We need a helium compressor unit to drive the small cryopumps our customers put on lab vacuum systems. It sends compressed, clean helium to the cold head and takes it back in a closed loop. These labs have no cooling water, and the unit often lives under a bench, so keep it within 350 mm wide, 520 mm deep and 380 mm high, not counting hoses or the mains cord. It should roll, and weigh under 36 kg so two people can lift it. Plan on 300 a year. It runs day and night in rooms from 4 to 30 °C.

The cold head is fixed. It wants at least 0.4 g/s of helium at 1.9 MPa, returned at 0.7 MPa, from a resting charge of 1.4 MPa. The hoses end in Aeroquip 5400 size 4 female halves (5/8-18 UNF), and topping up uses the same coupling. The cold head motor takes 100 V and up to 0.5 A from us through a 4-pole, 16 mm round connector, and we have to make its second phase. Remote start comes in on a 6-pole one. Mains is 100 V single phase, 50 or 60 Hz, from a 15 A socket; stay under 1 kW. Hoses and cold head must never see more than 2.7 MPa, and vessels we make need a factor of three on yield at whatever pressure you protect them to.

Oil or dirt freezing in the cold head is what kills these systems. Anything that cleans the gas and wears out should last 10,000 hours, and be swapped on site without losing the helium. People will switch it on with the hoses off, and that mustn't hurt it. If it overheats or loses gas it should stop and stay stopped until someone resets it, but after a plain power cut it should carry on by itself.

**Design reasoning**

**Moving half a gram a second without losing any**

The flow is hardest to reach at 50 Hz. Helium at 0.7 MPa and 30 °C weighs about 1.1 kg/m³, so 0.4 g/s is 360 cm³/s before losses. A hermetic rolling-piston capsule of 12 cm³ turns at 3450 rpm on 60 Hz and about 2875 on 50 Hz: 12 × 2875/60 = 575 cm³/s, or 0.64 g/s if it filled perfectly. That leaves room for leakage inside it.

The tempting alternative is an oil-free diaphragm compressor, which would spare me the gas cleaning. At 400 strokes a minute the same displacement takes 86 cm³ a stroke. With 3 mm of mean deflection that is a 190 mm diaphragm, and 1.9 MPa pushes on it with about 54 kN. That frame doesn't belong in a 36 kg unit. An open, belt-driven piston machine leaks helium at its shaft seal. So I take the capsule and accept its oil.

**Helium gets hot**

Compressed from 0.7 to 1.9 MPa without cooling, helium at 303 K reaches 303 × 2.71^0.4 = 452 K, about 179 °C. The gas can't carry the heat out alone: 0.64 g/s × 5.2 J/gK is only 3.3 W/K, so 600 W would need a drop of some 180 K. I therefore cool the oil as well. Shell pressure drives sump oil through the cooler, a strainer and a 0.4 mm orifice into the suction, roughly 0.2 l/min, which adds about 7 W/K.

The cooler has one row of tubes for gas and one for oil. Six copper hairpins pass through 70 aluminium fins of 220 × 52 mm, about 1.5 m² of surface. The hairpins start at 7.5 mm, are laced through 7.9 mm holes and are then expanded to 8 mm, so they grip every collar. A second stack of 14 fins sits round the capsule, bedded in heat-conducting silicone.

The cooler carries most of the heat, so it gets the fresh air first and the capsule stands behind it. A duct joins the inlet grille to the fan shroud; without it the fan would draw warm air from inside the cabinet. At an estimated 4 m³/min, 850 W warms the air by about 11 K. It leaves through 48 slots in each side of the cover.

**Three vessels and the resting charge**

Most oil drops out in the capsule. The mist goes to a separator, where gas flows outward through a glass-felt sleeve and the oil returns through a 0.2 mm orifice. An adsorber with 0.63 l of carbon takes the rest. If 300 g of carbon holds a tenth of its mass, 10,000 hours allows 3 mg of oil an hour, about 1.3 parts per million of the flow. That is what the separator must achieve.

The third vessel is a surge tank on the return side. I would like to leave it out, but the pipes alone hold about 0.04 l there, against some 1.5 l on the supply side. A resting charge of 1.4 MPa would then rise to only 1.42 on the supply. With 1.05 l in the tank the sum works: (1.9 × 1.5 + 0.7 × 1.1)/2.6 = 1.39 MPa.

All three are drawn mild steel tube with 2.5 mm walls, 55, 75 and 85 mm across, sawn square and welded to turned ends. At 300 a year that needs no press tools. The ends have spigots with 0.6 mm of play, so they centre themselves for welding.

**Valves in one block**

Separate valves and brazed tees would mean a torch beside every soft seat. Instead, a brass block of 130 × 50 × 46 mm takes eleven ports from the top in one milling set-up, and nothing is brazed to it.

For a start with the hoses off, an internal bypass opens from the supply to the return side at a difference of 1.4 MPa, above the working 1.2. Its acetal poppet seals at a mean 4.75 mm: 17.7 mm² × 1.4 = 25 N of spring. The spring gives about 8 N/mm, so 1 mm of shim shifts the setting by nearly 0.5 MPa, and each bypass is shimmed on test. The two sides then settle near 2.0 and 0.6 MPa, below the bought safety valve at 2.4.

The same poppet with a 0.6 N spring is the check valve in the return, which stops oil blowing back when the unit stops. It costs about 0.035 MPa. A normally open solenoid equalises supply and return without power.

**Changing the adsorber**

Brazed in, the adsorber would be simpler, but a change would vent the charge. I give it one self-sealing coupling on its inlet pipe and one on its outlet. Its outlet coupling is itself the supply connection on the panel. For removal the vessel is drawn back 25 mm and lifted, and the coupling rises through a notch in the panel's top flange. Welded keeper plates hold the hexagons of the panel couplings, so a hose spanner doesn't twist the pipes.

**Cabinet, pipes and wiring**

The base, chassis and fan bracket are 2 mm sheet; the cover and panels are 1.2 mm. All are laser-cut and bent, which suits the volume and asks for one inside radius per piece and holes clear of the bends. Fourteen copper pipes come off a CNC bender. The capsule stands on rubber, so its three pipes have loops; I estimate 40 MPa in them for 1 mm of movement, still to be tested.

I buy the capsule, fan, couplings, safety valve, fittings, castors and electrical parts. A resistor and capacitors make the cold head's second phase, and a slide switch adds capacitance for 50 Hz. A guard relay holds itself through two thermostats (93 °C on the gas, 107 °C on the oil) and a low-pressure switch.

Assembly starts with nuts and studs pressed into the sheet. Cooler, separator, tank, valve block, capsule and chassis go on the base, and the pipes are brazed. Only then come the coupling halves, plastic mounts and wire, which heat would spoil. The panels are wired on the bench and plugged in. The adsorber goes in last, by its service route, then the unit is leak-tested, evacuated, filled and covered.

**Check against the brief**

- Size: met. 316 mm over the side screws, 343 mm high over the top screws, and 464 mm deep over the caps, or 471 with the castors swung out.
- Mass: about 32 kg by estimate; to be weighed. It rolls on four castors.
- Volume: the processes suit 300 a year.
- Flow and pressures: to be tested at 50 Hz. A dry drain orifice leaks about 0.04 g/s back, which I accept for a steady oil return.
- Power: rated 850 W; to be confirmed at 30 °C.
- Day and night: open until the capsule's maker confirms continuous running on helium.
- Cooling from 4 to 30 °C: not shown. Gas and oil carry some 10 W/K, so 600 W takes 58 K: in a 30 °C room that is 88 °C at the capsule even with a perfect cooler, and the gas thermostat opens at 93. The share of the capsule's fins must be worked out, and the oil flow raised if need be; then it is to be tested.
- 2.7 MPa limit: the safety valve opens at 2.4; its rise at full flow is to be tested.
- Factor of three: missed at the welds, though met on paper elsewhere. The tank shell sees 2.4 × 82.5/5 = 40 MPa against 235. Its flat ends are turned from thick bar, which yields at 215. The foot is 9 mm thick, has no pipe holes and sees about 1.24 × 2.4 × 40²/9² = 59 MPa, a factor of 3.6. In a head of 9 mm the stress at the edge of a socket, 25 mm off the axis, would reach about 3 × 45 − 36 = 99 MPa, a factor of 2.2; the adsorber's head would come to 2.9. So both heads are 12 mm thick, at a cost of about 0.2 kg: the tank's sees 99 × 9²/12² = 56 MPa, a factor of 3.8, which leaves room for the safety valve's rise. But where the tank's foot bends the 2.5 mm wall, the stress comes to about 140 MPa by estimate, a factor of only 1.7. Before release the vessels' walls and ends must be thickened, and these joints worked out again. A pressure test with strain gauges must confirm it.
- Connections: met. Three 5/8-18 UNF couplings, both round connectors and a 15 A plug.
- Cold head's second phase: 4 µF, or 5 µF with the switch at 50 Hz; to be tested with its motor.
- Cleaner life: to be tested, since it rests on the separator. Dirt: only a 5 mm felt pad and a coarse screen follow the carbon; that they hold its dust must be shown, or a finer filter added.
- Exchange without losing the helium: met in part. The two self-sealing couplings keep the circuit shut, but the old adsorber takes its own gas with it, about 0.6 of the 2.6 l, so its replacement must come filled. The price is 17 cover screws and a bolt reached from under the base. The separator's felt and the two strainers can't be changed without venting the charge; they need self-sealing couplings too, or proof that they don't wear out.
- Hoses off: the bypass is sized for it; a long run is to be tested.
- Trip and restart: missed in two cases. The relay picks up once when mains returns, so the unit carries on after a power cut, but a cut also clears an earlier trip. Before release the guard relay must become a latching one that keeps its state without power and, once tripped, is reset only by turning the selector to OFF, or a faulty unit could start again unattended; that it doesn't trip as the mains fades has to be tested. The relay board's circuit that trips it when a thermostat or the pressure switch opens has still to be worked out, and the model doesn't have it yet. The capsule's own thermal protector also recloses as it cools, unseen by the guard relay; that circuit must trip when it opens.

design.py (build123d, millimetres) builds the pieces and their assembly, and ends with product, the parts list, where each made piece names the folder of its shop programs. Its other words: bodies: what moves as one, the first standing still; joins: how the copies of a body hold; joints: a tree, each at 0 in the pose drawn; stops: copies that meet at the end of a range; springs: their two ends; order: each copy with the way it comes from, and how far; show: about six seconds of the product at work; yearly: how many are made in a year; spec: the ratings, loads, sizes and flows of such a product; harnesses: wires and cables with their ends, holds and runs, cut to length. Part 1 of 3:

FILE: design.py
"""Air-cooled helium compressor unit for a small cryopump: 100 V, 850 W, 1.9 MPa supply."""
import math

from build123d import *


# ---- Cabinet. The connection panel faces -y, the control panel +y.
ABOVE, BELOW, REARWARD, FORWARD, LEFT, RIGHT = (0, 0, 1), (0, 0, -1), (0, -1, 0), (0, 1, 0), (-1, 0, 0), (1, 0, 0)
WIDTH, DEPTH, HEIGHT = 310, 420, 340
UNDER = 50                                    # room for the castors
THIN, THICK = 1.2, 2                          # the two sheets; inside bend radius = thickness
COVER_R, PAINT_GAP = 8, 0.2
INNER = WIDTH / 2 - THIN - PAINT_GAP          # half width of base and panels
FLOOR = UNDER + THICK
RIM, LIP, FOOT = 16, 20, 18                   # flanges of base, panels and inner brackets
LOW_Z, EDGE_Y = 58, 200                       # screw lines along the base and the panels
SIDE_YS, SIDE_ZS = (-135, 0, 135), (105, 270)  # places of the side screws
REAR_SCREW_XS, FRONT_SCREW_XS, FRONT_TOP_XS = (-93, 93), (-113, 113), (0,)
VENT, VENT_PITCH, VENT_COUNT, VENT_AT = (50, 4), (58, 11), (3, 16), (40, 190)  # side vents
CLEAR_M3, CLEAR_M4, CLEAR_M5, CLEAR_M8, CLINCH_HOLE = 3.4, 4.5, 5.5, 9, 5.4
CASTORS = [(-110, -190, -90), (110, -190, -145), (110, 190, -80), (-110, 190, -130)]  # x, y, swivel
WHEEL_D, WHEEL_W, TRAIL, STEM = 40, 40, 18, 15
DOUBLER, DOUBLER_T = (32, 28), 3              # pads over the castors

# ---- Connection panel: x, z
ROW_Z = 309
SOCKETS = [(-123, ROW_Z), (-123, 273)]
FUSES = [(-80 + 30 * k, ROW_Z) for k in range(4)]
SUPPLY_X, RETURN_X = 73, 123
WINDOW, WINDOW_Z = (155, 190), 178
MESH, MESH_COUNT, STRAND = (7, 14), (23, 15), 1
GRILLE, GRILLE_T = (190, 220), 0.8
SLIDE_AT, SLIDE_SLOT, SLIDE_PITCH, SLIDE_DEPTH, SLIDE_STROKE = (-134, 213), (46, 11), 30, 11, 8
CORD_AT, CORD_D = (132, 78), 9
NAMEPLATE, NAMEPLATE_AT, NAMEPLATE_T = (68, 45), (-116, 104), 0.5
LEGEND, LEGEND_T = (288, 50), 0.25
LABEL, LABEL_AT = (8, 35), (-145, 212)        # beside the frequency switch
SOCKET_THREAD, FUSE_THREAD, LAMP_THREAD, SELECTOR_THREAD, BUSH_D = 16, 14, 10, 8, 16
HOLE_PLAY, FLAT, PEG_AT = 0.4, 0.8, 8         # flats on sockets, fuse holders and bush, and the selector's peg, stop them turning
COUPLING_HOLE = 16.3
KEEPER, KEEPER_T = (44, 30), 3                # plates behind the panels that hold the couplings' hexagons
NOTCH, DRAW_BACK = (22, 14.5), 25             # the adsorber is drawn back, and its coupling rises through the panel's flange

# ---- Control panel: x to the operator's right, z
CONTROL_Z = 312
CHARGE_X, LAMP_XS, METER_X, SELECTOR_X = -45, (0, 26), 73, 124
METER_BODY = (45, 22)
GAUGE_AT, GAUGE_D, GAUGE_BEZEL, GAUGE_SCREW = (108, 171), 62, 68, 38
GAUGE_THREAD, GAUGE_PITCH, GAUGE_CORE = 13.157, 1.337, 11.8  # G1/4
GAUGE_MOUTH, GAUGE_TAPPED, GAUGE_SEAT, GAUGE_END = -35, -46.5, -49, -66  # socket behind the gauge

# ---- Fan and cooler
FAN_X, FAN_Z, FAN_D, MOTOR_HOLES = -18, 181, 166, 67
BRACKET, BRACKET_Y = (100, 96), -190
BRACKET_ARM, BRACKET_SPAN, BRACKET_SCREW = 40, 92, 102  # arms to the shroud
SHROUD_Y, COOLER_Y, COOLER = -128, -70, (220, 52)
FIN_Z, FIN_T, FIN_PITCH, FIN_COUNT = 86, 0.2, 2.8, 70
COIL_D, COIL_WALL, COIL_PITCH, ROW_GAP = 8, 0.75, 32, 24
HAIRPIN_TUBE, COIL_HOLE = (7.5, 0.8), COIL_D - 0.1  # the hairpins are laced with 0.4 of play; a bullet then expands their legs to COIL_D
FIN_TOP = FIN_Z + (FIN_COUNT - 1) * FIN_PITCH + FIN_T
COIL_LOW, COIL_TOP = 78, 291
COIL_XS = [COIL_PITCH * (k - 2.5) for k in range(6)]
COIL_HOLES = [(x, y) for y in (-ROW_GAP / 2, ROW_GAP / 2) for x in COIL_XS]
COOLER_FEET = [(sx * (COOLER[0] / 2 + 11), sy * 15) for sx in (-1, 1) for sy in (-1, 1)]
SHROUD_XS, SHROUD_TIE_Y, SHROUD_FOOT_Y = (-70, 70), -105, -139
DUCT, DUCT_X, DUCT_NOTCH = (188, 79, 200), -13, (10, 50)  # from the grille to the shroud, so that the fan draws no warm air
RIB = 9

# ---- Capsule
CAPSULE_AT, CAPSULE_D, CAPSULE_TOP, MOUNT_R, MOUNT_H = (-62, 42), 110, 262, 72, 12
MOUNT_ANGLES, STUB_Z, DISCHARGE_Z = (60, 180, 300), 125, 300
STUBS = [(88, -16), (76, 66)]                 # suction and sump, from the capsule's axis
JACKET, JACKET_R, JACKET_Z, JACKET_T, JACKET_PITCH, JACKET_COUNT, JACKET_LOCK = 146, 30, 140, 0.5, 8, 14, 16
JACKET_BORE = CAPSULE_D + 0.4                 # slid down to the shell's seam, and bedded in heat-conducting silicone, which follows its growth

# ---- Vessels of drawn tube to EN 10305-1, whose bore holds 0.4
# The surge tank and its lines hold 1.1 l against 1.5 l on the supply side, so that a charge of 1.4 MPa parts into 1.9 and 0.7.
SEPARATOR_AT, ADSORBER_AT, TANK_AT = (45, 67), (98, -2), (106, 108)
SEPARATOR_D, ADSORBER_D, TANK_D, SHELL_WALL, SHELL_L, TANK_L = 55, 75, 85, 2.5, 200, 220
HEAD_RIM, HEAD_T, BOSS_D, BOSS_H, SPIGOT_PLAY, FOOT_THREAD, PORT_R = 5, 9, 22, 17, 0.6, 10, 25
WIDE_HEAD_T = 12                              # heads of adsorber and tank, for the stress at their pipe holes
VESSEL_H, TANK_H = SHELL_L + 2 * HEAD_RIM, TANK_L + 2 * HEAD_RIM
SEPARATOR_SOCKETS, SEPARATOR_DRAIN = [(0, 0), (17, 0), (0, -17)], (-21.5, 0)  # inlet, feed, tap
TANK_SOCKETS = [(PORT_R, 0), (0, -PORT_R), (-PORT_R, 0)]                      # return, outlet, charge
CORE_D, CORE_WALL, CORE_L, CORE_THREAD = 12, 3, 140, 14
CORE_HOLES = [(30 + 12 * k, 90 * (k % 2)) for k in range(8)]
ELEMENT_D, PAD_T = 38, 5
SCREEN_RINGS = [(16, 12), (24, 16), (31, 24)]  # radius, holes of 3

# ---- Self-sealing couplings, Aeroquip 5400 size 4, as on the hoses. z = 0 is the body's shoulder.
UNF, UNF_PITCH, UNF_CORE, UNF_PLAY = 15.875, 1.411, 14.5, 0.1  # 5/8-18 UNF; nuts and caps are cut larger by the play, for their zinc
BODY_AF, BODY_END, NOSE = 19, -12, 19
VALVE_D, CHAMBER_D, POPPET_BACK, RECESS, OPENING, GASKET_SEAT = 6.5, 9.5, 6, 0.5, 4, 1.2
TAIL_THREAD, TAIL_PITCH, TAIL_NECK, TAIL_END = 12.7, 1.27, 10.5, -24      # 1/2-20 UNF
NUT_H, CAP_D, CAP_L, CAP_THREAD = 6, 18.5, 15.5, 11.5
FEMALE_D, UNION_Z, UNION_L = 13, 13, 17
INNER_Y, INNER_Z = -54, 286                   # the adsorber's inlet coupling

# ---- Bypass valve, check valve and solenoid. z = 0 is the poppet's back
MOUTH, THROAT_D, SEAT_D, SEAT_Z, GUIDE_D = -14, 4.5, 5, 15, 10.5
PORT_THREAD, PORT_TAPPED, PORT_DRILLED, SEAL_D, SEAL_W, NECK_D = 14, 10.5, 12.5, 14.9, 2.2, 12.5  # M14 x 1
POPPET_AF, POPPET_D, POPPET_PILOT, LIFT = 8, 10.3, (5, 3), 2.5
PLUG_AF, PLUG_TOP, SPRING_SEAT, SPRING_ROOM, SHIM_T = 17, -22, -18, 9, 1
STEP_Z, STEP_D, STEP_END, STEP_SEAL = 10, 9, 17, 13.5  # the bore in which the solenoid's nose seals
SPRINGS = {"Bypass spring": (1.2, 20, -SPRING_SEAT - SHIM_T, 8, 8), "Check spring": (0.6, 19.5, -SPRING_SEAT, 8, 8)}  # wire, free, fitted, outside, coils

# ---- Valve block, with rows for return and suction (A) and for supply (B). Nothing is brazed to it
BLOCK, BLOCK_AT = (130, 50, 46), (20, 179, 112)
ROW_A, ROW_B, LOW_GALLERY, HIGH_GALLERY, GALLERY_D = -12, 12, 8, 25, 8
PORT_XS = [13 + 21 * k for k in range(6)]
SUCTION_PORT, OIL_PORT, DRAIN_PORT, CHECK_PORT, SWITCH_PORT, TANK_PORT = [(x, ROW_A) for x in PORT_XS]
GAUGE_PORT, TAP_PORT, RELIEF_PORT, BYPASS_PORT, SOLENOID_PORT = [(x, ROW_B) for x in PORT_XS[1:]]
R_THREAD, R_PITCH, R_CORE, R_TAPPED, R_DRILLED, R_IN = 9.728, 0.907, 8.6, 9, 11.5, 7  # R1/8 in Rp1/8, with thread sealant
STAND_X, STAND_HALF, STAND_SCREW, BLOCK_THREAD = 90, 40, 24, 10
BLOCK_SCREW_XS = [STAND_X - BLOCK_AT[0] + s * STAND_SCREW for s in (-1, 1)]
BLOCK_TOP = BLOCK_AT[2] + BLOCK[2]
JET_THREAD, JET_L = 5, 5

# ---- Copper pipes (outside, wall, bend radius)
GAS, SUCTION, SENSE = (6.35, 0.8, 13), (8, 0.75, 16), (3.18, 0.7, 7)
SOCKET, SOCKET_D, SENSE_SOCKET = 6, 6.5, 3.3  # braze sockets
FERRULE, FERRULE_AF = 12, {SUCTION: 16, GAS: 14, SENSE: 11}  # a pipe's length in its ferrule nut, and the nut's flats
FITTINGS = {"Suction fitting": (SUCTION, 16, 24, [SUCTION_PORT]), "Pipe fitting": (GAS, 14, 24, [TANK_PORT, TAP_PORT]),  # pipe, flats, height, ports
            "Gauge fitting": (SENSE, 12, 24, [GAUGE_PORT]), "Oil strainer": (GAS, 17, 50, [OIL_PORT]), "Drain strainer": (SENSE, 14, 36, [DRAIN_PORT])}

# ---- Electrical chassis (x to the operator's right, z)
CHASSIS_Y, CHASSIS_X, CHASSIS_TOP = 126, (-18, 132), 270
CHASSIS_FEET = [(0, 9), (110, 9), (124, 35)]  # x, and how far before its face
WING, WING_KNEE, WING_FOOT = 48, 100, 26
UNITS = {"Transformer": ((94, 112), (48, 42, 44), [(-30, 0), (30, 0)]),  # place, body, screws
         "Contactor": ((37, 104), (40, 52, 52), [(0, -32), (0, 32)]),
         "Run capacitor": ((-2, 108), (32, 58, 48), [(0, -35), (0, 35)]),
         "Phase capacitor": ((36, 228), (16, 32, 26), [(0, -22), (0, 22)]),
         "Trim capacitor": ((16, 228), (14, 32, 22), [(0, -22), (0, 22)]),
         "Phase resistor": ((-4, 228), (14, 32, 14), [(0, -22), (0, 22)])}
BOARD, BOARD_AT, BOARD_HOLES, BOARD_LIFT, BOARD_T = (76, 64), (88, 234), (68, 56), 8, 1.6
BOARD_PLUGS = {"J1": (-11, -20), "J2": (-31, -20), "J3": (4, -20), "J4": (29, -20)}  # pin 1 of 4, 6, 8 and 2 ways: no two plugs are alike
MAINS_AT, MAINS_SCREWS, MAINS_POLES, MAINS_DECK = (125, -140), [(-17, 0), (17, 0)], (11, 14), 10
MAIN_FUSE_AT, MAIN_FUSE, MAIN_FUSE_SCREWS = (132, -77), (16, 44, 20), [(0, -28), (0, 28)]

# ---- What carries the wiring. Mains runs low along the left side, and 24 V above it
SADDLE, SADDLE_H, LIFTER_H, ANCHOR_HOLE, BRIDGE = (10, 8), 4, 42, 4.8, (24, 0.8)  # mounts for cable ties
FLOOR_LANE, ROOF_LANE, WALL_LANE = -158, -141, -178                   # y: under, over and beside the air duct
TRUNK_X, TRUNK_Z, RISER_X, REMOTE_X = -139, 100, -63.5, -119
FAN_GROMMET, FAN_GROMMET_AT, GROMMET_MOUTH = 12, (-158, 157.5), 6     # hole; y, z. It is open toward the shroud, so the duct slides over the fan's lead
TRUNK_GROMMET, TRUNK_GROMMET_AT = 20, (117, 77)                       # in the chassis
STAR_T, LUG_T = 0.5, 0.8                                              # toothed washer and ring terminal on an earth stud
EARTH_TAB, EARTH_TAB_BEND = (6.3, 10), 30

# ---- What lies on the cover
COIL_AT, COIL_TURNS = (-10, -12), [(120, 14), (124.5, 5.7), (115, 5.7), (105.5, 5.7), (110, 14)]  # radius, height
TIE_ANGLES, TIE_R = (168, 272, 396), 115
TIE_W, TIE_T = 4.8, 1.2
PLUG_AT, PLUG_TURN = (-78, 26), -130
HOOKS_AT, HOOKS_TURN, HOOK_D, HOOK_R, HOOK_TIP, HOOK_SHANK = (94, -140), 0, 6, 13, 15, 40


def rear(x, z):
    """A place on the connection panel's face, z outward."""
    return Plane((x, -DEPTH / 2, z), (1, 0, 0), (0, -1, 0)).location


def front(x, z, y=DEPTH / 2):
    """A place on the control panel's face, or on a face behind it, z outward."""
    return Plane((-x, y, z), (-1, 0, 0), (0, 1, 0)).location


def facing(at, way, along=None):
    return Plane(at, x_dir=along, z_dir=way).location


def up(z):
    return Pos(0, 0, z)


def under(z):
    """Upside down, at height z."""
    return Pos(0, 0, z) * Rot(180, 0, 0)


def on_block(port, z=BLOCK_TOP):
    return BLOCK_AT[0] + port[0], BLOCK_AT[1] + port[1], z


def on_cooler(hole, z):
    return FAN_X + hole[0], COOLER_Y + hole[1], z


def polar(r, angle, centre=(0, 0)):
    return centre[0] + r * math.cos(math.radians(angle)), centre[1] + r * math.sin(math.radians(angle))


def corners(size):
    return [(sx * size[0] / 2, sy * size[1] / 2) for sx in (-1, 1) for sy in (-1, 1)]


# ---- Features that many pieces share
def turned(profile, flats=None, sides=6):
    """A profile of (diameter, z) revolved, from round bar or from bar with flats."""
    with BuildPart() as part:
        with BuildSketch(Plane.XZ):
            Polygon(*[(d / 2, z) for d, z in profile], align=None)
        revolve(axis=Axis.Z)
        if flats:
            with BuildSketch():
                RegularPolygon(flats / 2, sides, major_radius=False, rotation=45 * (sides == 4))
            extrude(amount=60, both=True, mode=Mode.INTERSECT)
    return part.part


def rod(d, z0, z1, bore=0):
    return turned([(bore, z0), (d, z0), (d, z1), (bore, z1)])


def drilled(d, depth):
    return turned([(0, 0), (d, 0), (d, depth), (0, depth + 0.3 * d)])


def slab(size, z0, z1, radius=0):
    with BuildPart() as part:
        with BuildSketch(Plane.XY.offset(z0)):
            RectangleRounded(*size, radius) if radius else Rectangle(*size)
        extrude(amount=z1 - z0)
    return part.part


def flange(middle, out, length, height, t, way=(0, 0, 1)):
    """A square bend and its leg. It begins at middle, on the plate's outside face, and rises along way."""
    with BuildPart() as part:
        with BuildSketch(Plane(middle, out, Vector(out).cross(Vector(way)))):
            with BuildLine():
                RadiusArc((0, 0), (2 * t, 2 * t), -2 * t)
                Polyline((2 * t, 2 * t), (2 * t, height), (t, height), (t, 2 * t))
                RadiusArc((t, 2 * t), (0, t), t)
                Line((0, t), (0, 0))
            make_face()
        extrude(amount=length / 2, both=True)
    return part.part


def folded(points, t, width, radius=None):
    """A strip along y, folded to a middle line of (x, z)."""
    with BuildPart() as part:
        with BuildSketch(Plane.XZ):
            with BuildLine():
                FilletPolyline(*points, radius=(radius or t) + t / 2)
            trace(line_width=t)
        extrude(amount=width / 2, both=True)
    return part.part


def hat(half, height, t, width):
    """A hat section that stands on z = 0; half and height are to its outside."""
    x, z = half - t / 2, height - t / 2
    return folded([(-half - FOOT, t / 2), (-x, t / 2), (-x, z), (x, z), (x, t / 2), (half + FOOT, t / 2)], t, width)


def holes(d, places, depth=THICK + 0.5):
    """Cutters through a sheet, at places on it."""
    return [(p if isinstance(p, Location) else Pos(*p)) * rod(d, -depth, depth) for p in places]


def anchor_holes(sheet):
    """Cutters for the tie mounts that snap into a sheet piece."""
    return holes(ANCHOR_HOLE, [place_of(on).inverse() * place for mount, on, place, _ in TIES.values() if mount in ANCHORS and on in named(sheet)])


def double_d(d, z0, z1):
    """A round with two flats."""
    with BuildPart() as part:
        with BuildSketch(Plane.XY.offset(z0)):
            Circle(d / 2)
            Rectangle(d - 2 * FLAT, d + 1, mode=Mode.INTERSECT)
        extrude(amount=z1 - z0)
    return part.part


def bent(points, d, wall, radius):
    """Tube, or wire if wall is 0, bent round the corners of a path."""
    with BuildPart() as part:
        with BuildLine() as path:
            FilletPolyline(*points, radius=radius)
        with BuildSketch(Plane(points[0], z_dir=Vector(points[1]) - Vector(points[0]))):
            Circle(d / 2)
            if wall:
                Circle(d / 2 - wall, mode=Mode.SUBTRACT)
        sweep(path=path.line)
    return part.part


def hexagon(flats, z0, z1):
    """The outline of a hexagon with its corners chamfered at both ends."""
    return [(flats - 0.4, z0), (flats + 3.6, z0 + 1.2), (flats + 3.6, z1 - 1.2), (flats - 0.4, z1)]


def hex_bar(flats, z0, z1):
    return turned([(0, z0), *hexagon(flats, z0, z1), (0, z1)], flats)


def u_bend(d, wall, leg):
    with BuildPart() as part:
        with BuildLine(Plane.XZ) as path:
            Line((0, 0), (0, leg))
            RadiusArc((0, leg), (COIL_PITCH, leg), COIL_PITCH / 2)
            Line((COIL_PITCH, leg), (COIL_PITCH, 0))
        with BuildSketch():
            Circle(d / 2)
            Circle(d / 2 - wall, mode=Mode.SUBTRACT)
        sweep(path=path.line)
    return part.part


# ---- Places of screws: on the face under the head, z outward
SIDES = (-1, 1)
LOW_SCREWS = [facing((s * WIDTH / 2, y, LOW_Z), (s, 0, 0)) for s in SIDES for y in SIDE_YS]
PANEL_SCREWS = [rear(x, LOW_Z) for x in REAR_SCREW_XS] + [front(x, LOW_Z) for x in FRONT_SCREW_XS]


def lip_places(y, top_xs, gap=0):
    """Where the cover is screwed to a panel's flanges; gap deep under the side screws."""
    return [Pos(x, y, HEIGHT) for x in top_xs] + [facing((s * (WIDTH / 2 - gap), y, z), (s, 0, 0)) for s in SIDES for z in SIDE_ZS]


COVER_SCREWS = LOW_SCREWS + lip_places(-EDGE_Y, REAR_SCREW_XS) + lip_places(EDGE_Y, FRONT_TOP_XS)
REAR_NUTS = [p * under(-2 * THIN) for p in lip_places(-EDGE_Y, REAR_SCREW_XS, PAINT_GAP)]
FRONT_NUTS = [p * under(-2 * THIN) for p in lip_places(EDGE_Y, FRONT_TOP_XS, PAINT_GAP)]
STAND_FEET = [(s * (STAND_HALF + 10), 0) for s in SIDES]
FLOOR_SCREWS = {"cooler": [Pos(*on_cooler(p, FLOOR + THIN)) for p in COOLER_FEET],
                "chassis": [Pos(-x, CHASSIS_Y + y, FLOOR + THICK) for x, y in CHASSIS_FEET],
                "shroud": [Pos(FAN_X + x, SHROUD_FOOT_Y, FLOOR + THIN) for x in SHROUD_XS],
                "mains": [Pos(MAINS_AT[0] + x, MAINS_AT[1], FLOOR + THICK) for x, _ in MAINS_SCREWS]
                + [Pos(MAIN_FUSE_AT[0], MAIN_FUSE_AT[1] + y, FLOOR + THICK) for _, y in MAIN_FUSE_SCREWS]}
STAND_SCREWS = [Pos(STAND_X + x, BLOCK_AT[1]) * under(UNDER) for x, _ in STAND_FEET]
BASE_NUTS = [Pos(p.position.X, p.position.Y) * under(UNDER) for group in FLOOR_SCREWS.values() for p in group]
BASE_TAPS = [p * under(-THIN - PAINT_GAP) for p in LOW_SCREWS] + [p * under(-THIN) for p in PANEL_SCREWS]  # M4, in the rim itself
MOUNTS = [polar(MOUNT_R, a, CAPSULE_AT) for a in MOUNT_ANGLES]
UNIT_SCREWS = [(at[0] + x, at[1] + y) for at, _, screws in UNITS.values() for x, y in screws]
# Earth studs: sheet, place of the flush head, and the terminals under the nut. The cord has one to itself
STUDS = {"cord": ("Base", Pos(141, -176, UNDER), 1), "base": ("Base", Pos(87, -168, UNDER), 2),
         "panel": ("Connection panel", facing((INNER, -EDGE_Y, 190), LEFT), 2), "socket": ("Connection panel", facing((-INNER, -EDGE_Y, 135), RIGHT), 1),
         "controls": ("Control panel", facing((-INNER, EDGE_Y, 128), RIGHT), 1), "cover": ("Cover", facing((WIDTH / 2, -170, 312), LEFT, BELOW), 1),
         "chassis": ("Chassis", facing((-CHASSIS_X[1] - THICK, 145, TRUNK_Z), LEFT), 2), "capsule": ("Chassis", facing((-CHASSIS_X[1] - THICK, 136, 252), LEFT), 1)}
EARTHS = {sheet: [place for on, place, _ in STUDS.values() if on == sheet] for sheet, _, _ in STUDS.values()}


# ---- Cabinet
def make_base():
    x, y = INNER - 2 * THICK, DEPTH / 2 - THIN - 2 * THICK
    with BuildPart() as base:
        add(slab((2 * x, 2 * y), UNDER, FLOOR))
        for s in SIDES:
            add(flange((s * x, 0, UNDER), (s, 0, 0), 2 * y, RIM, THICK))
            add(flange((0, s * y, UNDER), (0, s, 0), 2 * x, RIM, THICK))
        add(holes(CLEAR_M8, [(*p[:2], FLOOR) for p in (*CASTORS, SEPARATOR_AT, ADSORBER_AT, TANK_AT)]), mode=Mode.SUBTRACT)
        add(holes(6, [(*p, FLOOR) for p in MOUNTS]) + holes(5, STAND_SCREWS), mode=Mode.SUBTRACT)
        add(holes(CLINCH_HOLE, BASE_NUTS) + holes(4, BASE_TAPS + EARTHS["Base"]) + anchor_holes("Base"), mode=Mode.SUBTRACT)
    return base.part


def make_castor_pad():
    with BuildPart() as pad:
        add(slab(DOUBLER, 0, DOUBLER_T, 3))
        add(rod(CLEAR_M8, 0, DOUBLER_T), mode=Mode.SUBTRACT)
    return pad.part


def make_cover():
    x, z = (WIDTH - THIN) / 2, HEIGHT - THIN / 2
    with BuildPart() as cover:
        add(folded([(-x, UNDER), (-x, z), (x, z), (x, UNDER)], THIN, DEPTH, COVER_R - THIN))
        add(holes(5, COVER_SCREWS) + holes(4, EARTHS["Cover"]), mode=Mode.SUBTRACT)
        with BuildSketch(Plane.YZ):
            with Locations(VENT_AT), GridLocations(*VENT_PITCH, *VENT_COUNT):
                SlotOverall(*VENT)
        extrude(amount=WIDTH, both=True, mode=Mode.SUBTRACT)
    return cover.part


def panel(place, screw_xs, nuts, earths):
    """An end panel, its face on z = 0, with flanges that go in under the cover."""
    x, top = INNER - 2 * THIN, HEIGHT - 3 * THIN
    low, high = UNDER + RIM + 1, HEIGHT - COVER_R
    with BuildPart() as part:
        with BuildSketch():
            with Locations((0, (top + UNDER) / 2)):
                Rectangle(2 * x, top - UNDER)
            fillet(vertices(), 2)
            with Locations([(sx, LOW_Z) for sx in screw_xs]):
                Circle(2.5, mode=Mode.SUBTRACT)
        extrude(amount=-THIN)
        add(flange((0, top, 0), (0, 1, 0), WIDTH - 2 * COVER_R, LIP, THIN, (0, 0, -1)))
        for s in SIDES:
            add(flange((s * x, (low + high) / 2, 0), (s, 0, 0), high - low, LIP, THIN, (0, 0, -1)))
        add(holes(CLINCH_HOLE, [place.inverse() * p for p in nuts]) + holes(4, [place.inverse() * p for p in earths]), mode=Mode.SUBTRACT)
    return part.part


def make_connection_panel():
    with BuildPart() as part:
        add(panel(rear(0, 0), REAR_SCREW_XS, REAR_NUTS, EARTHS["Connection panel"]))
        for d, places in ((SOCKET_THREAD + HOLE_PLAY, SOCKETS), (FUSE_THREAD + HOLE_PLAY, FUSES), (BUSH_D, [CORD_AT])):
            with Locations(places):
                add(double_d(d, -THIN, 0), mode=Mode.SUBTRACT)
        add(holes(COUPLING_HOLE, [(SUPPLY_X, ROW_Z), (RETURN_X, ROW_Z)]), mode=Mode.SUBTRACT)
        with BuildSketch(Plane.XZ.offset(-HEIGHT)):
            with Locations((SUPPLY_X, -LIP)):
                RectangleRounded(NOTCH[0], 2 * NOTCH[1], 2)
        extrude(amount=3 * THIN, mode=Mode.SUBTRACT)
        with BuildSketch():
            with Locations((0, WINDOW_Z)):
                Rectangle(*WINDOW)
            with Locations(SLIDE_AT):
                SlotOverall(*SLIDE_SLOT, rotation=90)
        extrude(amount=-THIN, mode=Mode.SUBTRACT)
    return part.part


def make_control_panel():
    with BuildPart() as part:
        add(panel(front(0, 0), FRONT_SCREW_XS, FRONT_NUTS, EARTHS["Control panel"]))
        add(holes(COUPLING_HOLE, [(CHARGE_X, CONTROL_Z)]) + holes(LAMP_THREAD + HOLE_PLAY, [(x, CONTROL_Z) for x in LAMP_XS]), mode=Mode.SUBTRACT)
        with Locations((SELECTOR_X, CONTROL_Z)):
            add(holes(SELECTOR_THREAD + HOLE_PLAY, [(0, 0)]) + holes(2 + HOLE_PLAY, [(0, -PEG_AT)]), mode=Mode.SUBTRACT)
        add(holes(GAUGE_D + 1, [GAUGE_AT]) + holes(CLEAR_M3, [(GAUGE_AT[0], GAUGE_AT[1] + GAUGE_SCREW)]), mode=Mode.SUBTRACT)
        with BuildSketch():
            with Locations((METER_X, CONTROL_Z)):
                Rectangle(METER_BODY[0] + 0.6, METER_BODY[1] + 0.6)
        extrude(amount=-THIN, mode=Mode.SUBTRACT)
    return part.part


OPEN = 1 - STRAND * math.hypot(*MESH) / (MESH[0] * MESH[1])
DIAMOND = [(OPEN * MESH[0] / 2, 0), (0, OPEN * MESH[1] / 2), (-OPEN * MESH[0] / 2, 0), (0, -OPEN * MESH[1] / 2)]
MESH_FIELDS = [MESH_COUNT, (MESH_COUNT[0] + 1, MESH_COUNT[1] - 1)]


def make_grille():
    diamond = Wire.make_polygon(DIAMOND)
    mesh = [p * diamond for count in MESH_FIELDS for p in GridLocations(*MESH, *count)]
    face = Face(Wire.make_rect(*GRILLE), mesh)
    with BuildPart() as grille:
        extrude(face, GRILLE_T, dir=(0, 0, 1))
    return grille.part


def make_switch_bracket():
    with BuildPart() as bracket:
        add(hat(SLIDE_SLOT[0] / 2 + 2, SLIDE_DEPTH, THIN, 18))
        add(holes(CLEAR_M3, [(s * SLIDE_PITCH / 2, 0, SLIDE_DEPTH) for s in SIDES]), mode=Mode.SUBTRACT)
        add(slab((SLIDE_STROKE + 8, 7), THIN * 2, SLIDE_DEPTH), mode=Mode.SUBTRACT)
    return bracket.part


def make_keeper():
    """Twelve points, as in a ring spanner: it takes the hose nut's torque off the pipe."""
    with BuildPart() as keeper:
        with BuildSketch():
            RectangleRounded(*KEEPER, 3)
            for angle in (0, 30):
                RegularPolygon((BODY_AF + HOLE_PLAY) / 2, 6, major_radius=False, rotation=angle, mode=Mode.SUBTRACT)
        extrude(amount=KEEPER_T)
    return keeper.part


def make_frequency_label():
    return slab(LABEL, 0, LEGEND_T, 0.5)


def make_nameplate():
    return slab(NAMEPLATE, 0, NAMEPLATE_T, 1.5)


def make_legend_film():
    with BuildPart() as film:
        add(slab(LEGEND, 0, LEGEND_T, 5))
        for d, xs in ((21, [SOCKETS[0][0]]), (19, [x for x, _ in FUSES]), (23, [SUPPLY_X, RETURN_X])):
            add(holes(d, [(x, 0) for x in xs]), mode=Mode.SUBTRACT)
    return film.part


def make_hook():
    with BuildPart() as hook:
        with BuildLine() as path:
            tip = Line((0, 0), (0, HOOK_TIP))
            eye = JernArc(tip @ 1, tip % 1, HOOK_R, -180)
            shank = Line(eye @ 1, eye @ 1 + (0, -HOOK_SHANK))
            eye = JernArc(shank @ 1, shank % 1, HOOK_R, 180)
            Line(eye @ 1, eye @ 1 + (0, HOOK_TIP))
        with BuildSketch(Plane.XZ):
            Circle(HOOK_D / 2)
        sweep(path=path.line)
    return hook.part


# ---- Fan and cooler
BRACKET_DEPTH = SHROUD_Y - BRACKET_Y
SHROUD_HALF, SHROUD_TOP = COOLER[0] / 2 + THIN, FIN_TOP + 2 * THIN
SHROUD_DEPTH = COOLER_Y - COOLER[1] / 2 - SHROUD_Y - 0.5


def make_fan_bracket():
    """The motor's plate faces +z; two slanted arms carry it on the shroud."""
    x, z, end = BRACKET[0] / 2 + 2, THICK / 2 - BRACKET_DEPTH, COOLER[0] / 2 + 2
    line = [(-end, z), (-BRACKET_SPAN, z), (-x, -THICK / 2), (x, -THICK / 2), (BRACKET_SPAN, z), (end, z)]
    with BuildPart() as bracket:
        add(folded(line, THICK, BRACKET_ARM))
        add(slab(BRACKET, -THICK, 0, 6))
        add(holes(28, [(0, 0)]) + holes(CLEAR_M4, corners((MOTOR_HOLES, MOTOR_HOLES))), mode=Mode.SUBTRACT)
        add(holes(5, [(s * BRACKET_SCREW, 0, z) for s in SIDES]) + anchor_holes("Fan bracket"), mode=Mode.SUBTRACT)
    return bracket.part


def make_shroud():
    """Its face lies on z = 0, with the fan's axis at x = 0; the walls reach back to the fins."""
    x, low, top = SHROUD_HALF - 2 * THIN, FLOOR + 2 * THIN, SHROUD_TOP - 2 * THIN
    with BuildPart() as shroud:
        with BuildSketch():
            with Locations((0, (low + top) / 2)):
                Rectangle(2 * x, top - low)
        extrude(amount=-THIN)
        for s in SIDES:
            add(flange((s * x, (low + top) / 2, 0), (s, 0, 0), top - low, SHROUD_DEPTH, THIN, (0, 0, -1)))
        add(flange((0, top, 0), (0, 1, 0), 2 * x, SHROUD_DEPTH, THIN, (0, 0, -1)))
        add(flange((0, low, -THIN), (0, -1, 0), 2 * x, FOOT + THIN, THIN))
        add(holes(FAN_D + 6, [(0, FAN_Z)]) + holes(CLINCH_HOLE, [(s * BRACKET_SCREW, FAN_Z) for s in SIDES]), mode=Mode.SUBTRACT)
        for z, y in ((SHROUD_TOP, SHROUD_TIE_Y), (FLOOR, SHROUD_FOOT_Y)):
            add(holes(5, [facing((sx, z, SHROUD_Y - y), (0, 1, 0)) for sx in SHROUD_XS]), mode=Mode.SUBTRACT)
        add(anchor_holes("Shroud"), mode=Mode.SUBTRACT)
    return shroud.part


def make_air_duct():
    """Half of the duct: its roof with a welding flange, and one wall, notched for the fan bracket's arm and the fan's lead."""
    (width, depth, height), bend = DUCT, 2 * THIN
    with BuildPart() as duct:
        add(Pos(-THIN, (depth + bend) / 2) * slab((width - bend, depth - bend), -THIN, 0))
        add(flange((width / 2 - bend, (depth + bend) / 2, 0), (1, 0, 0), depth - bend, height - THIN, THIN, (0, 0, -1)))
        add(flange((-THIN, bend, -THIN), (0, -1, 0), width - bend, 11, THIN))
        add(anchor_holes("Air duct"), mode=Mode.SUBTRACT)
        with Locations(DUCTS[1].inverse() * GROMMETS[0]):
            add([rod(FAN_GROMMET, -THIN, 0), Pos(depth / 2, 0) * slab((depth, FAN_GROMMET - 3), -THIN, 0)], mode=Mode.SUBTRACT)
        with Locations((width / 2, depth, -height / 2)):
            Box(2 * bend, *DUCT_NOTCH, align=(Align.CENTER, Align.MAX, Align.CENTER), mode=Mode.SUBTRACT)
    return duct.part


def make_lower_end_plate():
    h = FIN_Z - FLOOR
    with BuildPart() as plate:
        add(hat(COOLER[0] / 2, h, THIN, COOLER[1]))
        add(flange((0, -COOLER[1] / 2, h), (0, -1, 0), COOLER[0] - 12, h - 1, THIN, (0, 0, -1)))
        add(holes(COIL_HOLE, [(*p, h) for p in COIL_HOLES]) + holes(5, COOLER_FEET), mode=Mode.SUBTRACT)
    return plate.part


def make_upper_end_plate():
    near, far = SHROUD_TIE_Y - COOLER_Y - 9, COOLER[1] / 2
    with BuildPart() as plate:
        add(Pos(0, (near + far) / 2) * slab((COOLER[0] - 4, far - near), 0, THIN))
        add(flange((0, far, 0), (0, 1, 0), COOLER[0] - 4, RIB, THIN))
        add(holes(COIL_HOLE, COIL_HOLES), mode=Mode.SUBTRACT)
        add(holes(CLINCH_HOLE, [(x, SHROUD_TIE_Y - COOLER_Y) for x in SHROUD_XS]), mode=Mode.SUBTRACT)
    return plate.part


def fin_stack(size, radius, t, pitch, count, d, places):
    """Plates whose collars reach from each to the next."""
    height = (count - 1) * pitch + t
    with BuildPart() as fins:
        with Locations([(0, 0, k * pitch) for k in range(count)]):
            add(slab(size, 0, t, radius))
        add([Pos(*p) * rod(d + 2 * t, 0, height) for p in places])
        add([Pos(*p) * rod(d, 0, height) for p in places], mode=Mode.SUBTRACT)
    return fins.part


def make_cooler_fins():
    return fin_stack(COOLER, 0, FIN_T, FIN_PITCH, FIN_COUNT, COIL_HOLE, COIL_HOLES)


def make_shell_fins():
    with BuildPart() as fins:
        add(fin_stack((JACKET, JACKET), JACKET_R, JACKET_T, JACKET_PITCH, JACKET_COUNT, JACKET_BORE, [(0, 0)]))
        with Locations([(s * (JACKET - JACKET_T) / 2, 0) for s in SIDES]):  # flanges that lock the plates together
            add(slab((JACKET_T, JACKET_LOCK), 0, (JACKET_COUNT - 1) * JACKET_PITCH))
    return fins.part


RETURN_LEG, FLARE = 13, 1.2


def make_hairpin_blank():
    return u_bend(*HAIRPIN_TUBE, COIL_TOP - COIL_LOW)


def make_hairpin():
    """With its legs expanded into the fins; their bore is then the braze socket, flared for the filler."""
    leg, bore = COIL_TOP - COIL_LOW, COIL_D - 2 * COIL_WALL
    with BuildPart() as hairpin:
        add(make_hairpin_blank())
        with Locations((0, 0), (COIL_PITCH, 0)):
            add(turned([(0, 0), (COIL_D + FLARE, 0), (COIL_D, 1), (COIL_D, leg - 4), (HAIRPIN_TUBE[0] - 0.2, leg - 1), (0, leg - 1)]))
            add(turned([(0, 0), (bore + FLARE, 0), (bore, 1), (bore, leg - 4), (bore - 0.7, leg - 1), (0, leg - 1)]), mode=Mode.SUBTRACT)
    return hairpin.part


def make_return_bend():
    return u_bend(*GAS[:2], RETURN_LEG)


# ---- Separator, adsorber and surge tank
FELT_L = CORE_L - SOCKET - 2 * THIN
BED_D, BED_L = ADSORBER_D - 2 * SHELL_WALL, VESSEL_H - 2 * (BOSS_H + THIN + PAD_T)
SCREEN_HOLES = [p for r, n in SCREEN_RINGS for k in range(n) if math.dist(p := polar(r, 360 * k / n), (PORT_R, 0)) > 7]


def head_profile(d, t):
    """Rim, spigot and boss of a vessel's end."""
    spigot = d - 2 * SHELL_WALL - SPIGOT_PLAY
    return [(d - 1, 0), (d, 0.5), (d, HEAD_RIM), (spigot, HEAD_RIM), (spigot, t - 0.5), (spigot - 1, t),
            (BOSS_D, t), (BOSS_D, BOSS_H - 0.5), (BOSS_D - 1, BOSS_H)]


def braze_socket(depth, d=SOCKET_D, bore=THROAT_D):
    """A pipe's socket from z = 0 upward, and the passage beyond it."""
    return turned([(0, 0), (d, 0), (d, SOCKET), (bore, SOCKET), (bore, depth), (0, depth)])


def head(d, sockets=(), t=HEAD_T):
    with BuildPart() as part:
        add(turned([(0, 0), *head_profile(d, t), (0, BOSS_H)]))
        for socket in sockets:
            add(Pos(*socket) * braze_socket(BOSS_H), mode=Mode.SUBTRACT)
    return part.part


def make_shell(d, length):
    return rod(d, 0, length, d - 2 * SHELL_WALL)


def make_foot(d):
    with BuildPart() as foot:
        add(head(d))
        add([rod(8, 0, FOOT_THREAD), rod(6.8, 0, FOOT_THREAD + 3)], mode=Mode.SUBTRACT)
    return foot.part


def make_separator_head():
    with BuildPart() as part:
        add(head(SEPARATOR_D, SEPARATOR_SOCKETS))
        add(rod(CORE_D + 0.1, BOSS_H - SOCKET, BOSS_H), mode=Mode.SUBTRACT)
        add(holes(SENSE_SOCKET, [SEPARATOR_DRAIN], HEAD_T), mode=Mode.SUBTRACT)
    return part.part


def make_adsorber_head():
    with BuildPart() as part:
        add(head(ADSORBER_D, [(-PORT_R, 0)], WIDE_HEAD_T))
        add(holes(SOCKET_D, [(PORT_R, 0)], WIDE_HEAD_T), mode=Mode.SUBTRACT)
    return part.part


def make_tank_head():
    return head(TANK_D, TANK_SOCKETS, WIDE_HEAD_T)


def make_element_core():
    with BuildPart() as core:
        add(rod(CORE_D, 0, CORE_L, CORE_D - 2 * CORE_WALL))
        add([rod(8, 0, CORE_THREAD), rod(6.8, 0, CORE_THREAD + 4)], mode=Mode.SUBTRACT)
        add(holes(3, [Rot(0, 0, a) * Pos(0, 0, z) * Rot(0, 90, 0) for z, a in CORE_HOLES], CORE_D), mode=Mode.SUBTRACT)
    return core.part


def make_element_plate():
    return rod(ELEMENT_D, 0, THIN, CORE_D + 0.2)


def bed_layer(height, play=0):
    """A layer of the adsorber's filling, round the dip pipe."""
    with BuildPart() as layer:
        add(rod(BED_D - play, 0, height))
        add(holes(GAS[0] + play, [(PORT_R, 0)], height), mode=Mode.SUBTRACT)
    return layer.part


def make_screen():
    with BuildPart() as screen:
        add(bed_layer(THIN, SPIGOT_PLAY))
        add(holes(3, SCREEN_HOLES), mode=Mode.SUBTRACT)
    return screen.part


# ---- The couplings' nuts and caps
def make_panel_nut():
    return turned([(UNF, 0), *hexagon(BODY_AF, 0, NUT_H), (UNF, NUT_H)], BODY_AF)


CAP = [(CAP_D - 0.6, 0), (CAP_D, 0.3), (CAP_D, CAP_L - 0.6), (CAP_D - 1.2, CAP_L)]


def make_cap():
    """Its floor seals on the gasket in the coupling's nose."""
    return turned([(UNF, 0), *CAP, (0, CAP_L), (0, CAP_THREAD), (UNF + 0.2, CAP_THREAD), (UNF + 0.2, CAP_THREAD - 3), (UNF, CAP_THREAD - 3)])


# ---- Valves and their block
LEAD_IN = [(SEAL_D + 0.8, MOUTH), (SEAL_D, MOUTH + 0.4)]  # wider than the O-ring
CAVITY = [*LEAD_IN, (SEAL_D, MOUTH + SEAL_W), (PORT_THREAD, MOUTH + SEAL_W), (PORT_THREAD, MOUTH + PORT_TAPPED),
          (PORT_THREAD - 1, MOUTH + PORT_TAPPED), (PORT_THREAD - 1, MOUTH + PORT_DRILLED), (GUIDE_D, MOUTH + PORT_DRILLED)]
SEAT = [(GUIDE_D, SEAT_Z), (SEAT_D, SEAT_Z), (THROAT_D, SEAT_Z + (SEAT_D - THROAT_D) / 2)]
STEP = [(GUIDE_D, STEP_Z), (STEP_D + 0.8, STEP_Z), (STEP_D, STEP_Z + 0.7), (STEP_D, STEP_END), (THROAT_D, STEP_END)]
PLUG_END = [(NECK_D, MOUTH), (NECK_D, MOUTH + SEAL_W), (PORT_THREAD, MOUTH + SEAL_W), (PORT_THREAD, MOUTH + 8.25),
            (NECK_D, MOUTH + 9), (NECK_D, -LIFT - 0.3), (NECK_D - 0.6, -LIFT)]
POPPET = [(POPPET_D, 0), (POPPET_D, SEAT_Z - 1.2), (POPPET_D - 0.8, SEAT_Z - 0.8), (SEAT_D + 1.6, SEAT_Z - 0.8), (SEAT_D - 2, SEAT_Z + 1)]


def make_valve_plug():
    well = [(SPRING_ROOM, -LIFT), (SPRING_ROOM, SPRING_SEAT), (0, SPRING_SEAT)]
    return turned([(0, PLUG_TOP), *hexagon(PLUG_AF, PLUG_TOP, MOUTH), *PLUG_END, *well], PLUG_AF)


def make_poppet():
    """Square, so that gas passes its flats; its own cone is the soft seal on the narrow brass seat."""
    d, length = POPPET_PILOT
    return turned([(0, -length), (d, -length), (d, 0), *POPPET, (0, SEAT_Z + 1)], POPPET_AF, 4)


def make_spring(name):
    wire, _, fitted, d, _ = SPRINGS[name]
    return rod(d, 0, fitted, d - 2 * wire)


POPPET_PORTS, JET_PORTS = [BYPASS_PORT, CHECK_PORT], [OIL_PORT, DRAIN_PORT]
VALVE_PORTS = [*POPPET_PORTS, SOLENOID_PORT]
LOW_PORTS = [SWITCH_PORT, TANK_PORT, RELIEF_PORT, TAP_PORT, GAUGE_PORT]
R_PORTS = {SUCTION_PORT: (SOCKET_D, HIGH_GALLERY), **dict.fromkeys(JET_PORTS, (JET_THREAD, HIGH_GALLERY)),
           **dict.fromkeys(LOW_PORTS, (THROAT_D, LOW_GALLERY))}  # the bore under each, and the gallery that it joins
GALLERIES = [((BLOCK[0], ROW_B, LOW_GALLERY), (-1, 0, 0), GALLERY_D, BLOCK[0] - GAUGE_PORT[0] + 2),  # supply: mouth, way, bore, depth
             ((BLOCK[0], ROW_A, LOW_GALLERY), (-1, 0, 0), GALLERY_D, BLOCK[0] - CHECK_PORT[0] + 3),  # return, under the check valve
             ((0, ROW_A, HIGH_GALLERY), (1, 0, 0), GALLERY_D, CHECK_PORT[0]),                        # suction, over the check valve
             *[((x, -BLOCK[1] / 2, HIGH_GALLERY), (0, 1, 0), THROAT_D, BLOCK[1] / 2 + ROW_B) for x, _ in (BYPASS_PORT, SOLENOID_PORT)]]


def make_valve_block():
    top = BLOCK[2]
    throat = top + MOUTH - LOW_GALLERY
    with BuildPart() as block:
        Box(*BLOCK, align=(Align.MIN, Align.CENTER, Align.MIN))
        for port, floor in zip(VALVE_PORTS, (SEAT, SEAT, STEP)):
            add(Pos(*port) * under(top + MOUTH) * turned([(0, MOUTH), *CAVITY, *floor, (THROAT_D, throat), (0, throat)]), mode=Mode.SUBTRACT)
        for port, (d, z) in R_PORTS.items():
            with Locations(Pos(*port) * under(top)):
                add([rod(R_THREAD, 0, R_TAPPED), rod(R_CORE, 0, R_DRILLED), rod(d, 0, top - z)], mode=Mode.SUBTRACT)
        for mouth, way, d, depth in GALLERIES:
            with Locations(facing(mouth, way)):
                add([rod(R_THREAD, 0, R_TAPPED), drilled(R_CORE, R_DRILLED - 1), drilled(d, depth)], mode=Mode.SUBTRACT)
        with Locations([(x, 0) for x in BLOCK_SCREW_XS]):
            add([rod(5, 0, BLOCK_THREAD), rod(4.2, 0, BLOCK_THREAD + 3)], mode=Mode.SUBTRACT)
    return block.part


def make_block_stand():
    h = BLOCK_AT[2] - FLOOR
    with BuildPart() as stand:
        add(hat(STAND_HALF, h, THICK, BLOCK[1] - 10))
        add(holes(CLEAR_M5, [(s * STAND_SCREW, 0, h) for s in SIDES]) + holes(CLINCH_HOLE, STAND_FEET), mode=Mode.SUBTRACT)
    return stand.part


# ---- Pipework. Each pipe drops into its sockets from above.
COUPLINGS = [*[p * up(-THIN) for p in (rear(SUPPLY_X, ROW_Z), rear(RETURN_X, ROW_Z), front(CHARGE_X, CONTROL_Z))],
             Plane((ADSORBER_AT[0] + PORT_R, INNER_Y, INNER_Z), (1, 0, 0), (0, -1, 0)).location]
FEMALE = COUPLINGS[3] * under(2 * NOSE)
VALVES = [Pos(*on_block(p)) * under(MOUTH) for p in VALVE_PORTS]
SUCTION_STUB, SUMP_STUB = [(CAPSULE_AT[0] + x, CAPSULE_AT[1] + y) for x, y in STUBS]
DRAIN_RUN, CROSS_RUN, TANK_RUN, LOW_RUN, HIGH_RUN = 274, 285, 302, 311, 328  # heights at which the pipes pass each other
MIDDLE_RUN, SIDE_RUN, FEED_RUN = 30, 146, (295, 254)                         # lanes either side of the vessels; the feed's heights

# Vibration loops, as two legs and the heights of their turns: 1 mm at the capsule stresses its pipes to 40 MPa, and they ring above 75 Hz.
DISCHARGE_LOOP, DISCHARGE_LOW = [(-142, -18), (-142, -58)], 180
SUCTION_LOOP, SUCTION_HIGH, SUCTION_LOW = [(26, -24), (50, 18)], 180, 110


def in_tail(place, back=0):
    """Where a pipe ends in a coupling's tail, or a point on its line further back."""
    return tuple((place * up(TAIL_END + SOCKET - back)).position)


def on_head(at, port, height=VESSEL_H):
    return at[0] + port[0], at[1] - port[1], FLOOR + height


def riser(mouth, z, deep=SOCKET):
    """A pipe's end in an upright socket, and the corner above it."""
    return [(*mouth[:2], mouth[2] - deep), (*mouth[:2], z)]


def dropper(mouth, z, deep=SOCKET):
    return riser(mouth, z, deep)[::-1]


def to_block(port, z):
    """Down into the fitting on that port."""
    height = next(height for _, _, height, ports in FITTINGS.values() if port in ports)
    return dropper(on_block(port, BLOCK_TOP + height), z, FERRULE)


def loop(legs, start, low, end):
    return [(*legs[0], start), (*legs[0], low), (*legs[1], low), (*legs[1], end)]


GAS_IN, GAS_OUT, OIL_IN, OIL_OUT = [on_cooler(COIL_HOLES[k], COIL_TOP) for k in (0, 5, 6, 11)]
INLET, FEED, TAP, DRAIN = [on_head(SEPARATOR_AT, p) for p in (*SEPARATOR_SOCKETS, SEPARATOR_DRAIN)]
TANK_IN, TANK_OUT, TANK_CHARGE = [on_head(TANK_AT, p, TANK_H) for p in TANK_SOCKETS]
TURN = 28                                     # from a pipe's end in a tail to its first corner
GAUGE_LINE = [tuple((front(*GAUGE_AT) * up(GAUGE_END + FERRULE - back)).position) for back in (FERRULE + 9, 0)]
PIPES = {
    "Discharge pipe": (GAS, riser((*CAPSULE_AT, DISCHARGE_Z), HIGH_RUN) + loop(DISCHARGE_LOOP, HIGH_RUN, DISCHARGE_LOW, HIGH_RUN) + dropper(GAS_IN, HIGH_RUN)),
    "Cooled gas pipe": (GAS, riser(GAS_OUT, HIGH_RUN) + dropper(INLET, HIGH_RUN)),
    "Feed pipe": (GAS, riser(FEED, FEED_RUN[0]) + [(SIDE_RUN, 82, FEED_RUN[0]), (SIDE_RUN, in_tail(FEMALE, TURN)[1], FEED_RUN[1]),
                                                   in_tail(FEMALE, TURN), in_tail(FEMALE)]),
    "Dip pipe": (GAS, [(ADSORBER_AT[0] + PORT_R, ADSORBER_AT[1], z) for z in (FLOOR + HEAD_T + 4, INNER_Z)] + [in_tail(COUPLINGS[3])]),
    "Supply pipe": (GAS, riser(on_head(ADSORBER_AT, (-PORT_R, 0)), ROW_Z) + [in_tail(COUPLINGS[0])]),
    "Return pipe": (GAS, riser(TANK_IN, ROW_Z) + [(SIDE_RUN, 60, ROW_Z), (SIDE_RUN, -125, ROW_Z), in_tail(COUPLINGS[1], TURN), in_tail(COUPLINGS[1])]),
    "Tank pipe": (GAS, riser(TANK_OUT, TANK_RUN) + to_block(TANK_PORT, TANK_RUN)),
    "Suction pipe": (SUCTION, riser((*SUCTION_STUB, STUB_Z), SUCTION_HIGH) + loop(SUCTION_LOOP, SUCTION_HIGH, SUCTION_LOW, CROSS_RUN)
                     + [(MIDDLE_RUN, 55, CROSS_RUN)] + to_block(SUCTION_PORT, CROSS_RUN)),
    "Tap pipe": (GAS, riser(TAP, CROSS_RUN) + to_block(TAP_PORT, CROSS_RUN)),
    "Charge pipe": (GAS, riser(TANK_CHARGE, CONTROL_Z) + [in_tail(COUPLINGS[2], TURN), in_tail(COUPLINGS[2])]),
    "Gauge pipe": (SENSE, to_block(GAUGE_PORT, 198)[::-1] + GAUGE_LINE),
    "Sump pipe": (GAS, riser((*SUMP_STUB, STUB_Z), LOW_RUN) + [(OIL_IN[0], 100, LOW_RUN)] + dropper(OIL_IN, LOW_RUN)),  # its loop lies over the capsule
    "Cooled oil pipe": (GAS, riser(OIL_OUT, LOW_RUN) + [(MIDDLE_RUN, 55, TANK_RUN)] + to_block(OIL_PORT, FEED_RUN[0])),
    "Drain pipe": (SENSE, [(*DRAIN[:2], z) for z in (FLOOR + HEAD_T + 8, DRAIN_RUN)] + to_block(DRAIN_PORT, DRAIN_RUN))}


def make_pipe(name):
    size, points = PIPES[name]
    return bent(points, *size)


# ---- Electrical chassis and relay board
def make_chassis():
    """Its face lies on z = 0, with a foot, and a tapered wing on a foot of its own."""
    (x0, x1), low = CHASSIS_X, FLOOR + 2 * THICK
    with BuildPart() as chassis:
        add(Pos((x0 + x1) / 2, (low + CHASSIS_TOP) / 2) * slab((x1 - x0, CHASSIS_TOP - low), -THICK, 0))
        add(flange(((x0 + x1) / 2, low, -THICK), (0, -1, 0), x1 - x0, FOOT + THICK, THICK))
        add(flange((x1, (low + CHASSIS_TOP) / 2, -THICK), (1, 0, 0), CHASSIS_TOP - low, WING + THICK, THICK))
        add(flange((x1 + 2 * THICK, low, WING - WING_FOOT / 2), (0, -1, 0), WING_FOOT, FOOT + THICK, THICK, (-1, 0, 0)))
        with BuildSketch(Plane.YZ.offset(x1)):
            Polygon((WING_KNEE, WING), (CHASSIS_TOP, RIM), (CHASSIS_TOP, WING), align=None)
        extrude(amount=2 * THICK, mode=Mode.SUBTRACT)
        add(holes(CLINCH_HOLE, UNIT_SCREWS) + holes(4.2, [(BOARD_AT[0] + x, BOARD_AT[1] + y) for x, y in corners(BOARD_HOLES)]), mode=Mode.SUBTRACT)
        add(holes(5, [facing((x, FLOOR, z), (0, 1, 0)) for x, z in CHASSIS_FEET]), mode=Mode.SUBTRACT)
        add(holes(TRUNK_GROMMET, [TRUNK_GROMMET_AT]) + anchor_holes("Chassis"), mode=Mode.SUBTRACT)
        add(holes(4, [place_of("Chassis-1").inverse() * p for p in EARTHS["Chassis"]]), mode=Mode.SUBTRACT)
    return chassis.part


def make_relay_board():
    with BuildPart() as board:
        add(slab(BOARD, 0, BOARD_T))
        add(holes(3.2, corners(BOARD_HOLES)), mode=Mode.SUBTRACT)
    return board.part


def row(count, pitch, y, z):
    return [(pitch * (k - (count - 1) / 2), y, z) for k in range(count)]


# The width and the tips of each unit's terminals: 6.3 and 4.8 are quick-connect tabs, narrower ones solder lugs
# The contactor has twin tabs on its line side (1 to 4) and its load side (5 to 8), and so has one pole of the run capacitor.
TABS = {"Fuse holder": (3, row(2, 7, 0, -43)), "Cold head insert": (2, [(*polar(3.5, 45 + 90 * k), -20) for k in range(4)]),
        "Remote insert": (1.5, [(*polar(4, 60 * k), -20) for k in range(6)]), "Slide contacts": (3, row(2, 10, 0, 17)), "Lamp": (2, row(2, 4, 0, -20)),
        "Hour meter": (4.8, row(2, 10, 0, -44)), "Selector": (2, row(4, 6, 0, -32)), "Solenoid": (4.8, row(2, 8, 0, -64)),
        "Capsule terminals": (6.3, [(x, 0, CAPSULE_TOP + 24) for x in (-40, -31, -22)]), "Capsule": (6.3, [(-40, 24, CAPSULE_TOP + 10)]),
        "Thermal switch": (4.8, row(2, 8, 0, 22)), "Pressure switch": (4.8, row(2, 8, 0, 46)), "Main fuse": (6.3, [(0, y, 28) for y in (-16, 16)]),
        "Contactor": (6.3, [(x, y, 60) for y in (-20, 20) for x in (-15, -7, 7, 15)]), "Contactor coil": (4.8, row(2, 10, 0, 58)),
        "Transformer": (4.8, row(2, 10, -14, 50) + row(2, 10, 14, 50)), "Run capacitor": (6.3, [(x, 18, 56) for x in (-12, -1, 7)]),
        "Phase capacitor": (4.8, row(2, 8, -10, 32)), "Trim capacitor": (4.8, row(2, 8, -10, 28)), "Phase resistor": (4.8, row(2, 8, -10, 20))}


def tabs(kind):
    width, tips = TABS[kind]
    return [Pos(x, y) * slab((0.8, width), *sorted((z, z - math.copysign(8.5, z)))) for x, y, z in tips]


def unit(*shapes, less=()):
    with BuildPart() as part:
        add(list(shapes))
        if less:
            add(list(less), mode=Mode.SUBTRACT)
    return part.part


def make_pan_screw(d, length, head, high):
    """ISO 7045, with its cross recess."""
    cross = [slab(size, high / 3, high) for size in ((head / 2, d / 4), (d / 4, head / 2))]
    return unit(turned([(0, -length), (d, -length), (d, 0), (head, 0), (head, high * 0.45), (head * 0.6, high), (0, high)]), less=cross)


def make_nut(d, flats, high, collar=0):
    return unit(turned([(d, 0), (flats * 1.2, 0), (flats * 1.2, high), (d, high)], flats), *[rod(flats - 1, high, high + collar, d)] * (collar > 0))
